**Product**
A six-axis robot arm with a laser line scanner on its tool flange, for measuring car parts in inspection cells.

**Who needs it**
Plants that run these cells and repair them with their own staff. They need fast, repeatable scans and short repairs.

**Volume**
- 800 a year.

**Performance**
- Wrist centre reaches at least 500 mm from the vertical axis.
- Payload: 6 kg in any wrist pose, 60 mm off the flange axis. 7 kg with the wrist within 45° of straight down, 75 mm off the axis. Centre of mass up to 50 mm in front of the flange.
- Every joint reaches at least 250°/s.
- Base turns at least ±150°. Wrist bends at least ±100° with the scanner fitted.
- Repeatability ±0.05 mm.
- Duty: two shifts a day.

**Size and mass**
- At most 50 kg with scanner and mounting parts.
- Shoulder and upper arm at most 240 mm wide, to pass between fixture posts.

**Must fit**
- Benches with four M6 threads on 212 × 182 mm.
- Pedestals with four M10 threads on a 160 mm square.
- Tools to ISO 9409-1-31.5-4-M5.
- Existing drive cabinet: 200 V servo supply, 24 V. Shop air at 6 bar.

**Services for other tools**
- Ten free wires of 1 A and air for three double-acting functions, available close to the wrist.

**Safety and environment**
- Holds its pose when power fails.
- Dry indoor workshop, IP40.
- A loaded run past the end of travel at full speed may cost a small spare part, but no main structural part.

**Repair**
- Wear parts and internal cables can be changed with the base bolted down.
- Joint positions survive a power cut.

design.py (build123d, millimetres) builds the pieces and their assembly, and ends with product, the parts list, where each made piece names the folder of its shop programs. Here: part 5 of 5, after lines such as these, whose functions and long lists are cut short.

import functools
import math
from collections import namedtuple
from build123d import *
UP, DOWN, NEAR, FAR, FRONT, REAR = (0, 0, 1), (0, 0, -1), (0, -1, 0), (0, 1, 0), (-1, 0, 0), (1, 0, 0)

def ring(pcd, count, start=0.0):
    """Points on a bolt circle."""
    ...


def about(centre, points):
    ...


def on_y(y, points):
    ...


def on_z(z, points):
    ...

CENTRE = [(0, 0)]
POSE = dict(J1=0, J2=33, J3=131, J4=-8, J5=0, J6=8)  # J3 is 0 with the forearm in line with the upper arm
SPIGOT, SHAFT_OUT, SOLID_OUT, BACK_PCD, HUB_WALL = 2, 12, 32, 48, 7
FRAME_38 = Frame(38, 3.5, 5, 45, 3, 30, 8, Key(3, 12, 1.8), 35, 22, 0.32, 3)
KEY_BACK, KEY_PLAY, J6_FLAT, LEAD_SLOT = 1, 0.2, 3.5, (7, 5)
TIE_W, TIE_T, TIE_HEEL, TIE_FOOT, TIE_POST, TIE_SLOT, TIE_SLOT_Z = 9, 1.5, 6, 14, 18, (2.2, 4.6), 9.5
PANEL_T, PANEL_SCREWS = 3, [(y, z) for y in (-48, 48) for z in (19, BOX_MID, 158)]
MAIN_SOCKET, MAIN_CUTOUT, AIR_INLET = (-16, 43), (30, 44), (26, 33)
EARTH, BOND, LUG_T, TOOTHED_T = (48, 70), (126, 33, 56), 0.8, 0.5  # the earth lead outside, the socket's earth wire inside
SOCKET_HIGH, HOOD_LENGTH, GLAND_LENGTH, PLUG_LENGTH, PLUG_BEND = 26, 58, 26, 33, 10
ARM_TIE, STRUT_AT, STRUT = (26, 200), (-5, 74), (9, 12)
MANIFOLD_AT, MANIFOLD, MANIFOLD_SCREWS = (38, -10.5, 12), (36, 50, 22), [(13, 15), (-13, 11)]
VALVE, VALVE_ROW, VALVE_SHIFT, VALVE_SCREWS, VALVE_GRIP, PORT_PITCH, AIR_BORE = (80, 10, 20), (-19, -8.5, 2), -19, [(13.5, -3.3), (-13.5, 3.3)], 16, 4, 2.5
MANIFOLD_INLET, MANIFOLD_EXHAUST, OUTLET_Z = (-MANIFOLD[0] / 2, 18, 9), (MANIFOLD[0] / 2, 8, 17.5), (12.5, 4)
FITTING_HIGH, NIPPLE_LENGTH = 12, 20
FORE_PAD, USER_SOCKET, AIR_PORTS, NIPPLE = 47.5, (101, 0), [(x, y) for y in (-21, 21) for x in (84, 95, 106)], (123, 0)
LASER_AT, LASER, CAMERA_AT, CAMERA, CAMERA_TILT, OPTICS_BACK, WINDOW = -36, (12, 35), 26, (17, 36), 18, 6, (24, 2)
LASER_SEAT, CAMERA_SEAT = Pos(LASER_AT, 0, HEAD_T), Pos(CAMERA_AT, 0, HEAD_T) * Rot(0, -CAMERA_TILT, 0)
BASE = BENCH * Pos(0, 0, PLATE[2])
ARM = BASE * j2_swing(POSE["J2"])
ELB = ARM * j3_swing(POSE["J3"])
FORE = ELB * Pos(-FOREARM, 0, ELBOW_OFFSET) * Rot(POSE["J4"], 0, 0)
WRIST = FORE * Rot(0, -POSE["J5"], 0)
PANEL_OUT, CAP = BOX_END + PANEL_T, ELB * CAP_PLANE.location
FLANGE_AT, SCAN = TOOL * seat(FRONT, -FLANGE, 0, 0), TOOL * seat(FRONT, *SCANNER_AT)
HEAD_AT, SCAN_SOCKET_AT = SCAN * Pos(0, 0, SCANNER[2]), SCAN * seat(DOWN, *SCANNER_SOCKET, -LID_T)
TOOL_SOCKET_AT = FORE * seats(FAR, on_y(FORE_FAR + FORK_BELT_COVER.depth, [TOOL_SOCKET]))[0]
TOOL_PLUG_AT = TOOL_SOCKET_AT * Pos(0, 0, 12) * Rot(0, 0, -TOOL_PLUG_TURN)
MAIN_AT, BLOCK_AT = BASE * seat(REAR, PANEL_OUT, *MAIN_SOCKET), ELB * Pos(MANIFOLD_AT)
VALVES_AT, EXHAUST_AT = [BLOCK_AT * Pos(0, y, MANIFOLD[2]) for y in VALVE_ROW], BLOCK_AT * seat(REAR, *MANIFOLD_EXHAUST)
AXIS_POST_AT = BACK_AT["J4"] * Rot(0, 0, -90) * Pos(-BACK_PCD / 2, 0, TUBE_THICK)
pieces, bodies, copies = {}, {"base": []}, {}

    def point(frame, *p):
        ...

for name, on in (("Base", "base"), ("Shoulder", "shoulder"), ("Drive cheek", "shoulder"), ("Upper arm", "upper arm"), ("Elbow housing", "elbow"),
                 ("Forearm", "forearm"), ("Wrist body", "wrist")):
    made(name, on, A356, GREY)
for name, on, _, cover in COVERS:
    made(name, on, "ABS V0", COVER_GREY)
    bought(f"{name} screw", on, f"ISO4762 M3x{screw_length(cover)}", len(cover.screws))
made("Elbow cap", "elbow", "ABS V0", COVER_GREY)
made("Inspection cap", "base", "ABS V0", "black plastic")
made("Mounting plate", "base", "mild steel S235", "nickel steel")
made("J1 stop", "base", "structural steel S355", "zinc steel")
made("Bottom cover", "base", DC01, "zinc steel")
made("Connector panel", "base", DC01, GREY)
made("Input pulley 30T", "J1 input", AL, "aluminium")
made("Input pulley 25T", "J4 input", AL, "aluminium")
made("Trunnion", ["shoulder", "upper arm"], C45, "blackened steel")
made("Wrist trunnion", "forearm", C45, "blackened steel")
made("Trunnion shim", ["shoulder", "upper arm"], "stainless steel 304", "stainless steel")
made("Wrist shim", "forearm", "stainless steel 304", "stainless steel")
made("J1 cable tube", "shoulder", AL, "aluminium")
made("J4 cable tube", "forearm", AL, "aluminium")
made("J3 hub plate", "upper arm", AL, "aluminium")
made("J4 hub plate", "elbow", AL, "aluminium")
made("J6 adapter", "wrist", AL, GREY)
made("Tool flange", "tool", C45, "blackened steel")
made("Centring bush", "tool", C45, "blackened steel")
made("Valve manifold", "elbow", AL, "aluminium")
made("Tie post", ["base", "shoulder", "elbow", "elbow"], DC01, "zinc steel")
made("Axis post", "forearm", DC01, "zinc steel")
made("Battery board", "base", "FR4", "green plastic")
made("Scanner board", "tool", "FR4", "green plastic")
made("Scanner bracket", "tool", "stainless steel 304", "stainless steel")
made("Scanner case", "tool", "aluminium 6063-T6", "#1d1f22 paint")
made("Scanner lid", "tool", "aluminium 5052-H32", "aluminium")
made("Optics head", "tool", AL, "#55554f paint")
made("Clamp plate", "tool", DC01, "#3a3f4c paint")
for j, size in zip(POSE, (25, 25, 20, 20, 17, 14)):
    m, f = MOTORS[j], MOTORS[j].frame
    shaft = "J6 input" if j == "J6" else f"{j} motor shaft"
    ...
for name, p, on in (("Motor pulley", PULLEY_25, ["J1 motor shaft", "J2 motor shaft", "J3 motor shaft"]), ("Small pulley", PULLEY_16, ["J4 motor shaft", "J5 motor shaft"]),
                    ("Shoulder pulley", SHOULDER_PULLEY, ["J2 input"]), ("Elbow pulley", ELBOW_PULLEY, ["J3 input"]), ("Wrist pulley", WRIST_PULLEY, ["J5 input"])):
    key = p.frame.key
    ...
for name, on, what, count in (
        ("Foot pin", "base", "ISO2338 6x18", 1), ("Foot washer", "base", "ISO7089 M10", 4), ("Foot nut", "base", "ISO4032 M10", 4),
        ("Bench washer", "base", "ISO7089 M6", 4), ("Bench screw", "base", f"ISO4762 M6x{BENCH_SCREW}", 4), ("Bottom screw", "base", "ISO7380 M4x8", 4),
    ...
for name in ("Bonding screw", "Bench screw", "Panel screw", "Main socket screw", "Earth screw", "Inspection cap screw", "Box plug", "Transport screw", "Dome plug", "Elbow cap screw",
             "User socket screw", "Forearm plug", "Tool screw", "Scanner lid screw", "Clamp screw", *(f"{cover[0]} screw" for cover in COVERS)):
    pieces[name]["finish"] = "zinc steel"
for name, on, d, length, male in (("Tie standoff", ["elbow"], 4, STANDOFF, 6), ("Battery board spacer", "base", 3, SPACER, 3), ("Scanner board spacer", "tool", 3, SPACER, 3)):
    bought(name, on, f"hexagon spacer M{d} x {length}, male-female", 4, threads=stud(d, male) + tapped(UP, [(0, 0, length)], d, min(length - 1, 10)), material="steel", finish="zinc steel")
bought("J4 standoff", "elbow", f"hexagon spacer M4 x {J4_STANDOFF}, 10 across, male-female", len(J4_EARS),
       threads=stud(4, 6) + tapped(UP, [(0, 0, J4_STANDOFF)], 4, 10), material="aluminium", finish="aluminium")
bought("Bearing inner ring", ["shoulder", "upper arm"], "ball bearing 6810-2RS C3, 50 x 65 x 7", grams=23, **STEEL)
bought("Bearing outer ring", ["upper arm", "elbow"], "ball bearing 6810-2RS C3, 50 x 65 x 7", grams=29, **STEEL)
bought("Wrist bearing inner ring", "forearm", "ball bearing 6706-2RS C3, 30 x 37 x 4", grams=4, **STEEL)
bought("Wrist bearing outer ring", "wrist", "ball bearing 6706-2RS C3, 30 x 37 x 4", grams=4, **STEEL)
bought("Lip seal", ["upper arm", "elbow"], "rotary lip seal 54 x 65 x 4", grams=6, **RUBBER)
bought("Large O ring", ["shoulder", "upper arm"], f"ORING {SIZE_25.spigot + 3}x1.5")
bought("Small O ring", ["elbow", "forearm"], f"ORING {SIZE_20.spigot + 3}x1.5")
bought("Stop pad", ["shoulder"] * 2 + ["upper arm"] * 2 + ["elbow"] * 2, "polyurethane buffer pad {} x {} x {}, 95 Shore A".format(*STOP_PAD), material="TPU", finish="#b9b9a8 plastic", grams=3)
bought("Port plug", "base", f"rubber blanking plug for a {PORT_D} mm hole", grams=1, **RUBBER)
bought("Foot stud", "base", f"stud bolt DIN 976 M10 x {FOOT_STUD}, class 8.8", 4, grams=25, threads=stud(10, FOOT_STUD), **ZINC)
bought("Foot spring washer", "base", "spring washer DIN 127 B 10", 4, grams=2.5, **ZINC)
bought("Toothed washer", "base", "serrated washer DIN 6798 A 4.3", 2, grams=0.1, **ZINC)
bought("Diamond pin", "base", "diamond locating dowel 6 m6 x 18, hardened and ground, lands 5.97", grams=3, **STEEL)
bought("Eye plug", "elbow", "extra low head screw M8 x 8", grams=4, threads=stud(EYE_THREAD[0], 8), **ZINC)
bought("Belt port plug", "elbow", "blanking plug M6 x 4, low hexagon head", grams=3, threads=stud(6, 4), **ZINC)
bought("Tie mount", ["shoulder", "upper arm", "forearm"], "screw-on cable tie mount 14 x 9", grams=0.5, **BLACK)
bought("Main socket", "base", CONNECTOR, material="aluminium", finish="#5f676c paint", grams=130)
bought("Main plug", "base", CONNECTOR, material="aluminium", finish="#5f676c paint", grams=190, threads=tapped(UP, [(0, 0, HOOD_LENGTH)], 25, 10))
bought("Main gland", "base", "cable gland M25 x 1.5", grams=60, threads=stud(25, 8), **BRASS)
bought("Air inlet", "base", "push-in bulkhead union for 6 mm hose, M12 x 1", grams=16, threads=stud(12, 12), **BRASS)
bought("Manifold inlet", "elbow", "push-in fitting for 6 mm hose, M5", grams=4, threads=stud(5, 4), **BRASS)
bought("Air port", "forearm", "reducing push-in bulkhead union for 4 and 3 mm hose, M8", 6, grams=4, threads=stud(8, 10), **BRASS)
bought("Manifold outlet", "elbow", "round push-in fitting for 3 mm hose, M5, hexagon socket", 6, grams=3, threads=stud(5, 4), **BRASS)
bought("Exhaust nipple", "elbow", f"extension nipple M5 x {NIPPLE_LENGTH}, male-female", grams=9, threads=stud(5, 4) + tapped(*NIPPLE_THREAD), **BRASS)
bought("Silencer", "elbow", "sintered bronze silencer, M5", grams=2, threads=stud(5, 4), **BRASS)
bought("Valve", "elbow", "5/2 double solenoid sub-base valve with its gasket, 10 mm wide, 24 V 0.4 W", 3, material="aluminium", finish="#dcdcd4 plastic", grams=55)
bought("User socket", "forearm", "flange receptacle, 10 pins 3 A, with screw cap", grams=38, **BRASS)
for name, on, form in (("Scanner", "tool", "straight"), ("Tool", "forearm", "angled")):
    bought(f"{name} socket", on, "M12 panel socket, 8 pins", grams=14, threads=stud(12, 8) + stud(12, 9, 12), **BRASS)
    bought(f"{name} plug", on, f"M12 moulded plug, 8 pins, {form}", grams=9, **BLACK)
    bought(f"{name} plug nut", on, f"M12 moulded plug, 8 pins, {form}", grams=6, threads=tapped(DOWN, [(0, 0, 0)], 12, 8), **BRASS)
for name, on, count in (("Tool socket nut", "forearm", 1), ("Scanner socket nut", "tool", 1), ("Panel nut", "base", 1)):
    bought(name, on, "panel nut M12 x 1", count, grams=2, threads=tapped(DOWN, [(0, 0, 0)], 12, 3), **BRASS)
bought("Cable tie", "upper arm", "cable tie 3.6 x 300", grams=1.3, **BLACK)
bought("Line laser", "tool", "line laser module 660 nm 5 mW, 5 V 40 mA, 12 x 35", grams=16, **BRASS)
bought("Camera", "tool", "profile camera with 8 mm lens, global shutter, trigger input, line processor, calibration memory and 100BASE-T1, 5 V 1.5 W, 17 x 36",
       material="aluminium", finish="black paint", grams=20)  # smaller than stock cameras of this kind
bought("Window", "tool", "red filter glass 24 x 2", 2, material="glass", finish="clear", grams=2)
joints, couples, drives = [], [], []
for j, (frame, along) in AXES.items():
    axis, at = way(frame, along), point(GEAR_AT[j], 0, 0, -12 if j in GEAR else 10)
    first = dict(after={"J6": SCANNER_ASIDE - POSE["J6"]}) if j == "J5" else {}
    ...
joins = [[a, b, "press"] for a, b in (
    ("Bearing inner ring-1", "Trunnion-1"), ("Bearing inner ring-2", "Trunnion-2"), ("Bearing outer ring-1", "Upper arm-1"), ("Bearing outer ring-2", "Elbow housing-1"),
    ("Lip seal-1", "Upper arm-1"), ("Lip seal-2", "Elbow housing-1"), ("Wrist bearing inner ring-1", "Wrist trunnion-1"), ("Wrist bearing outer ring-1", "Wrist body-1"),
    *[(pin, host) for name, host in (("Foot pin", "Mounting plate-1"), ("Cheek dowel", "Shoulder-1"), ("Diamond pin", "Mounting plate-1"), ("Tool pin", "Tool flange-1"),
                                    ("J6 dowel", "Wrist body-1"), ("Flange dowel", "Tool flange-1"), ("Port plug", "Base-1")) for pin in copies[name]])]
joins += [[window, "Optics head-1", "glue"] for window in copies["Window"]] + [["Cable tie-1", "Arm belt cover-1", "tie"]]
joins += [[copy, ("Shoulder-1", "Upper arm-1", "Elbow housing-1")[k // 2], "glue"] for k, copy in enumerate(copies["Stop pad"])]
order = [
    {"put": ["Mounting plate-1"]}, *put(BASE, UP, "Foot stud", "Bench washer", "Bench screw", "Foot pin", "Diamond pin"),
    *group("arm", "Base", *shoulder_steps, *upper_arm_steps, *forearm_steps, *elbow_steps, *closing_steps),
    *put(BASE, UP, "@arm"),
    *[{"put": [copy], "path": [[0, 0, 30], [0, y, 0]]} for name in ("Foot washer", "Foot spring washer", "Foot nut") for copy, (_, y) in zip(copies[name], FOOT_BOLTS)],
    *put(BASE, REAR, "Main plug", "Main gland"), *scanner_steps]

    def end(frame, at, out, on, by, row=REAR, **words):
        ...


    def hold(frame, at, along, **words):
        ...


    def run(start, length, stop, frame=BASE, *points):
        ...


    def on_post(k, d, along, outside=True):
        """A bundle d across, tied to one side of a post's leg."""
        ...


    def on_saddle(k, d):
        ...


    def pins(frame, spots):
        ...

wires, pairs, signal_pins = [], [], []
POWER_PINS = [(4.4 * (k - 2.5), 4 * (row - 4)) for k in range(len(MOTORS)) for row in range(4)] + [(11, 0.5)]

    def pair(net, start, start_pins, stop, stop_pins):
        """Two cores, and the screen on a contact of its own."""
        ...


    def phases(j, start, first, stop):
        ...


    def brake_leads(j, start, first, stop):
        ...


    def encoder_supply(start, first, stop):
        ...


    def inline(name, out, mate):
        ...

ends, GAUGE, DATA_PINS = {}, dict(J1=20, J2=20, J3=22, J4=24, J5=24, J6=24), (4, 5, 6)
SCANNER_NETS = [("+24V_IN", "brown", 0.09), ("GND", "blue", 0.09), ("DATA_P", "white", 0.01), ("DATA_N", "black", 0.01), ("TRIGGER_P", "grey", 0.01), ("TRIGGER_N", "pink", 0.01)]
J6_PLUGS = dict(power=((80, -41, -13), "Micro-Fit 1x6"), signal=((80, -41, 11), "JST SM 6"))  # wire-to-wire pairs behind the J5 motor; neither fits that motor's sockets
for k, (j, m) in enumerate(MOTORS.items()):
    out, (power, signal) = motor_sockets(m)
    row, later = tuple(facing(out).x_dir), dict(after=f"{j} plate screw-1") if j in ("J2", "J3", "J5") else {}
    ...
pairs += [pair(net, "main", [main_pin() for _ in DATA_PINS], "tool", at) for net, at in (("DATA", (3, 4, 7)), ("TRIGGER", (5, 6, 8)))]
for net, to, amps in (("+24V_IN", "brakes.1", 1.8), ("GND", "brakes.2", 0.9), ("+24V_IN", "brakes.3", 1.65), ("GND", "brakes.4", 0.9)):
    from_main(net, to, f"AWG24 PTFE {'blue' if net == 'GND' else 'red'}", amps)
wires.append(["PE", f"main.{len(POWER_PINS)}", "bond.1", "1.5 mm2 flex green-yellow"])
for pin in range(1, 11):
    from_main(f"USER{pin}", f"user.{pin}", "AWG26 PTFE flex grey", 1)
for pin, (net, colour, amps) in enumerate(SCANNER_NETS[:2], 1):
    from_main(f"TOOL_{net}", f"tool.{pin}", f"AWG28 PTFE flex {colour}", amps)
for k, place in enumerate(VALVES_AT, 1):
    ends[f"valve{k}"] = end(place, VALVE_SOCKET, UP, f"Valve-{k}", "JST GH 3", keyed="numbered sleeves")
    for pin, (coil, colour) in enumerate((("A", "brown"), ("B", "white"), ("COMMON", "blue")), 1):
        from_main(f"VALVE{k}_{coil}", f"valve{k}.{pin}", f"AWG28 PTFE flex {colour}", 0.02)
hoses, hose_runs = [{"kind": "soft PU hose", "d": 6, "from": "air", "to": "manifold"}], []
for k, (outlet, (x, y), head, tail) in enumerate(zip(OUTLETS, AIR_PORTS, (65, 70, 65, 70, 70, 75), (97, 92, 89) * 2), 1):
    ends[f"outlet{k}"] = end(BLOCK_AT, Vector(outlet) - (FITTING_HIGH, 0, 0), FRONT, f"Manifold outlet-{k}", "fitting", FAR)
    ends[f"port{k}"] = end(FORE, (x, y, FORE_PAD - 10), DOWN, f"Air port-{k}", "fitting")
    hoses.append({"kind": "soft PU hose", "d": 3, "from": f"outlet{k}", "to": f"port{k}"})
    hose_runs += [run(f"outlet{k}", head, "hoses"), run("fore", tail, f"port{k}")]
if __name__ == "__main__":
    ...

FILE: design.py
    ends |= dict(
        main=end(MAIN_AT, (0, 0, -PANEL_T - 2), DOWN, "Main socket-1", "solder", pins=pins(MAIN_AT, on_z(-PANEL_T - 2, POWER_PINS + signal_pins))),
        hub=dict(board="Battery board-1", ref="J1"), brakes=dict(board="Battery board-1", ref="J2"),
        bond=end(BASE, (BOND[0] + TOOTHED_T, *BOND[1:]), DOWN, "Bonding screw-1", "ring M4"),
        air=end(BASE, (PANEL_OUT - 12, *AIR_INLET), FRONT, "Air inlet-1", "fitting", FAR),
        manifold=end(BLOCK_AT, Vector(MANIFOLD_INLET) - (FITTING_HIGH, 0, 0), FRONT, "Manifold inlet-1", "fitting", FAR),
        user=end(FORE, (*USER_SOCKET, FORE_PAD - 8), DOWN, "User socket-1", "solder", pins=pins(FORE, on_z(FORE_PAD - 8, about(USER_SOCKET, ring(9, 10))))),
        tool=end(TOOL_SOCKET_AT, (0, 0, -8), DOWN, "Tool socket-1", "solder", pins=pins(TOOL_SOCKET_AT, on_z(-8, ring(5.5, 7) + CENTRE))))
    holds = dict(box=hold(BASE, (96, -39, 34), (-1, -0.1, -0.4)), floor=on_post(1, 13, FAR, False), neck=on_post(2, 13, UP), cheek=on_saddle(1, 12.8),
                 waist=hold(ARM, (10, STRUT_AT[0] - 10, STRUT_AT[1] - 5), (1, 0, 0.25), tie="Upper arm-1"),
                 arm=on_saddle(2, 11.4), elbow=on_post(3, 11.4, FAR, False), valves=hold(ELB, (26, -33, 67), REAR), back=on_post(4, 13, FAR, False),
                 hoses=hold(ELB, (-50, -33, 40), (0.1, -0.15, 1)), fore=hold(AXIS_POST_AT, (BACK_PCD / 2, 0, TIE_POST - 5), UP, tie="Axis post-1"))
    runs = [
        # Service loops in the rear box: with all plugged, the panel comes 100 mm off.
        run("main", 160, "box", BASE, (124, -18, 46), (114, -12, 62), (113, 8, 58), (114, 13, 38), (114, 0, 23), (112, -24, 28)),
        run("air", 168, "box", BASE, (118, 26, 37), (105, 25, 56), (104, 14, 82), (105, -12, 86), (107, -32, 66)),
        run("hub", 150, "box", BASE, (113, -11, 86), (112, -12, 106), (112, -26, 116), (112, -40, 100), (112, -41, 62)),
        run("brakes", 165, "box", BASE, (113, 20, 85), (110, 14, 104), (106, -8, 112), (106, -34, 100), (105, -42, 70)),
        run("main", 140, "bond", BASE, (131, -28, 42), (128, -36, 26), (128, -14, 18), (128, 16, 18), (127, 39, 24)),
        run("box", 60, "J1 power", BASE, (72, -48, 18)), run("box", 45, "J1 signal", BASE, (78, -38, 20)),
        run("box", 89, "floor", BASE, (72, -48, 33), (46, -56, 25)),
        dict(via=run("floor", 256, "neck", BASE, (-22, -48, 19), (-32, -16, 38), (-5, -2, 80), (0, 0, 112), (0, 0, 170)), cover="braid"),
        run("neck", 132, "cheek", BASE, (-5, -10, 208), (-14, -32, 211), (-18, -56, 213), (-20, -67, 234)),
        run("cheek", 130, "J2 power", BASE, (-10, -76, 290), (22, -84, 284), (41, -82, 250)), run("cheek", 105, "J2 signal", BASE, (-10, -74, 284), (14, -78, 276), (27, -74, 248)),
        run("cheek", 260, "waist", BASE, (-32, -77, 300), (-26, -80, 338), (-6, -74, 342), (0, -56, 335), (0, -30, 335), (-24, -10, 339), (-44, -13, 364)),
        run("waist", 105, "J3 power", ARM, (42, -34, 88), (44, -52, 118)), run("waist", 105, "J3 signal", ARM, (28, -36, 90), (22, -50, 118)),
        dict(via=run("waist", 170, "arm", ARM, (33, -29, 82), (36, -44, 110), (30, -62, 139), (26, -75, 165)), cover="ties"),
        run("arm", 220, "elbow", ARM, (32, -80, 252), (32, -82, 296), (12, -80, 310), (2, -62, 300), (2, -36, 301)),
        run("elbow", 165, "manifold", ELB, (-54, -14, 2), (-72, 4, 2), (-56, 22, 10), (-22, 10, 19)),
        run("elbow", 60, "hoses", ELB, (-45, -20, 13)), run("hoses", 95, "valves", ELB, (-30, -35, 63)),
        run("valves", 90, "J4 power", ELB, (54, -26, 76), (64, -6, 82)), run("valves", 60, "J4 signal", ELB, (50, -22, 80)),
        *[run("valves", length, f"valve{k}", ELB, (39, MANIFOLD_AT[1] + y - 3, 70)) for k, (y, length) in enumerate(zip(VALVE_ROW, (29, 34, 45)), 1)],
        run("valves", 100, "back", ELB, (52, -30, 66), (67, -17, 62), (69, -1, 55), (63, 9, 48)),
        run("back", 229, "fore"), *hose_runs, run("fore", 55, "user"),
        dict(via=run("fore", 100, "tool", FORE, (106, 0, -14), (104, 10, -28), (110, 20, -10), (112, 34, 0)), cover="braid"),
        run("fore", 45, "J5 power"), run("fore", 48, "J5 signal"),
        run("fore", 58, "J6 power", FORE, (110, -14, -9), (104, -36, -14)), run("fore", 60, "J6 signal", FORE, (112, -14, 6), (107, -35, 11))]
    harnesses = [
        dict(name="Arm", after="Elbow pulley set screw-1", ends=ends, holds=holds, runs=runs, wires=wires, cables=hoses + pairs),
        dict(name="J6 leads", after="J6 gear screw-1", holds=dict(fork=on_saddle(3, 4.4)),
             ends=dict(motor=end(WRIST, (0, LEAD_SLOT[1] - FRAME_38.side / 2, 0), NEAR, "J6 encoder-1", "lead", pins=pins(WRIST, on_y(LEAD_SLOT[1] - FRAME_38.side / 2, ring(4.4, 12)))),
                       **{name: inline(name, FRONT, f"Arm.J6 {name}") for name in J6_PLUGS}),
             runs=[run("motor", 190, "fork", FORE, (0, -24, 0), (3, -34, -4), (12, -42, -3), *on_y(-44, ring(44, 6, 20)), (32, -43.5, -10)), run("fork", 28, "power"), run("fork", 33, "signal")],
             wires=phases("J6", "motor", 1, "power") + encoder_supply("motor", 5, "signal") + brake_leads("J6", "motor", 11, "power"),
             cables=[pair("J6_DATA", "motor", (8, 9, 10), "signal", DATA_PINS)]),
        dict(name="Scanner inlet", after="Scanner board screw-1", runs=[run("socket", 45, "board", SCAN, (-15, 0, 26))],
             ends=dict(socket=end(SCAN_SOCKET_AT, (0, 0, -8), DOWN, "Scanner socket-1", "lead", FAR, pitch=1), board=dict(board="Scanner board-1", ref="J1")),
             wires=[[net, f"socket.{pin}", f"board.{pin}", f"AWG28 PTFE {colour}", amps] for pin, (net, colour, amps) in enumerate(SCANNER_NETS, 1)]),
        dict(name="Laser lead", after="Optics head screw-1", runs=[run("laser", 100, "board", SCAN, (-38, 6, 22), (-22, 16, 24), (-8, 16, 42), (5, 12, 34))],
             ends=dict(laser=end(HEAD_AT * LASER_SEAT, (0, 0, -OPTICS_BACK - LASER[1]), DOWN, "Line laser-1", "lead", pitch=1), board=dict(board="Scanner board-1", ref="J2")),
             wires=[["+5V", "laser.1", "board.1", "AWG28 PTFE red", 0.04], ["LASER_N", "laser.2", "board.2", "AWG28 PTFE black", 0.04]]),
        dict(name="Camera lead", after="Optics head screw-1", runs=[run("camera", 95, "board", SCAN, (38, 4, 27), (30, 9, 24), (18, 14, 32), (18, 8, 44), (22, 0, 34))],
             ends=dict(camera=end(HEAD_AT * CAMERA_SEAT, (0, 0, -OPTICS_BACK - CAMERA[1]), DOWN, "Camera-1", "lead", pitch=1), board=dict(board="Scanner board-1", ref="J3")),
             wires=[[net, f"camera.{pin}", f"board.{pin}", f"AWG28 PTFE {colour}", amps]
                    for pin, (net, colour, amps) in enumerate([("+5V", "red", 0.3), ("GND", "blue", 0.3), *SCANNER_NETS[2:4], ("EXPOSE", "grey", 0.001)], 1)]),
        dict(name="Scanner cable", cables=[{"kind": "6x0.14 screened robot cable with two screened twisted pairs", "d": 5.5, "from": "scanner", "to": "forearm", "amps": 0.09}],
             ends=dict(scanner=end(SCAN_SOCKET_AT, (0, 0, 12 + PLUG_LENGTH), UP, "Scanner socket-1", "M12 8", drawn="Scanner plug-1"),
                       forearm=end(TOOL_PLUG_AT, (-PLUG_LENGTH, 0, PLUG_BEND), FRONT, "Tool socket-1", "M12 8", FAR, drawn="Tool plug-1")),
             runs=[run("scanner", 470, "forearm", FORE, (-24, -43, 52), (-10, -29, 67), (-8, -5, 86), (-22, 35, 102), (-44, 83, 103), (-59, 123, 80), (-56, 150, 42), (-36, 155, 3),
                       (17, 112, -44), (49, 90, -30))]),

        dict(name="Controller cable", cables=[{"kind": "grey robot cable", "d": 20, "from": "plug", "to": "controller", "amps": 2.6}], runs=[run("plug", 55, "controller")],
             ends=dict(plug=end(MAIN_AT, (0, 0, SOCKET_HIGH + HOOD_LENGTH + GLAND_LENGTH), UP, "Main socket-1", "heavy-duty", drawn="Main gland-1"),
                       controller=dict(by="open", at=point(MAIN_AT, 0, 0, 165), out=FRONT))),
        dict(name="Earth lead", wires=[["PE", "lug.1", "bench.1", "4 mm2 flex grey"]], runs=[run("lug", 130, "bench", BASE, (164, 38, 98), (200, 18, 84), (222, 12, 76))],
             ends=dict(lug=end(BASE, (PANEL_OUT + TOOTHED_T, *EARTH), UP, "Earth screw-1", "ring M4"), bench=dict(by="open", at=point(BASE, 226, 14, 36), out=UP)))]

    product = {
        "name": "Six-axis arm with laser line scanner",
        "yearly": 800,
        "pieces": pieces, "bodies": bodies, "joins": joins, "joints": joints, "couples": couples, "drives": drives, "harnesses": harnesses, "order": order,
        "tools": [{"on": "Tool flange-1", "at": point(FLANGE_AT, 0, 0, 0), "payload_kg": 7}],
        "stands": False, "mounted": ["Mounting plate-1", *copies["Bench screw"]],
        "show": [{"move": {"J1": -50, "J2": 12, "J3": -45, "J4": 8, "J5": 49, "J6": 82}, "seconds": 1.3},
                 {"move": {"J1": 45}, "light": True, "seconds": 1.8, "steady": True},
                 {"move": {"J1": 15, "J2": -20, "J3": -25, "J4": 80, "J5": -55, "J6": -8}, "seconds": 1.4},
                 {"move": {"J2": 10, "J3": -15}, "seconds": 0.9, "steady": True},
                 {"move": {j: 0 for j in POSE}, "seconds": 1.2}],
        "spec": {"grams": 43000, "ip": 40, "mates": [["Tool flange-1", "PCD 31.5"], ["Base-1", "holes 160"]],
                 "flows": [{"of": "air", "bar": 6, "bore": AIR_BORE, "in": point(BLOCK_AT, *(Vector(MANIFOLD_INLET) + (6, 0, 0))), "out": point(BLOCK_AT, 0, VALVE_ROW[0], MANIFOLD[2] - 1.5)},
                           {"of": "air", "bar": 6, "bore": AIR_BORE, "in": point(BLOCK_AT, -2 * PORT_PITCH, VALVE_ROW[0], MANIFOLD[2] - 1.5), "out": point(EXHAUST_AT, 0, 0, NIPPLE_LENGTH)}]},
    }
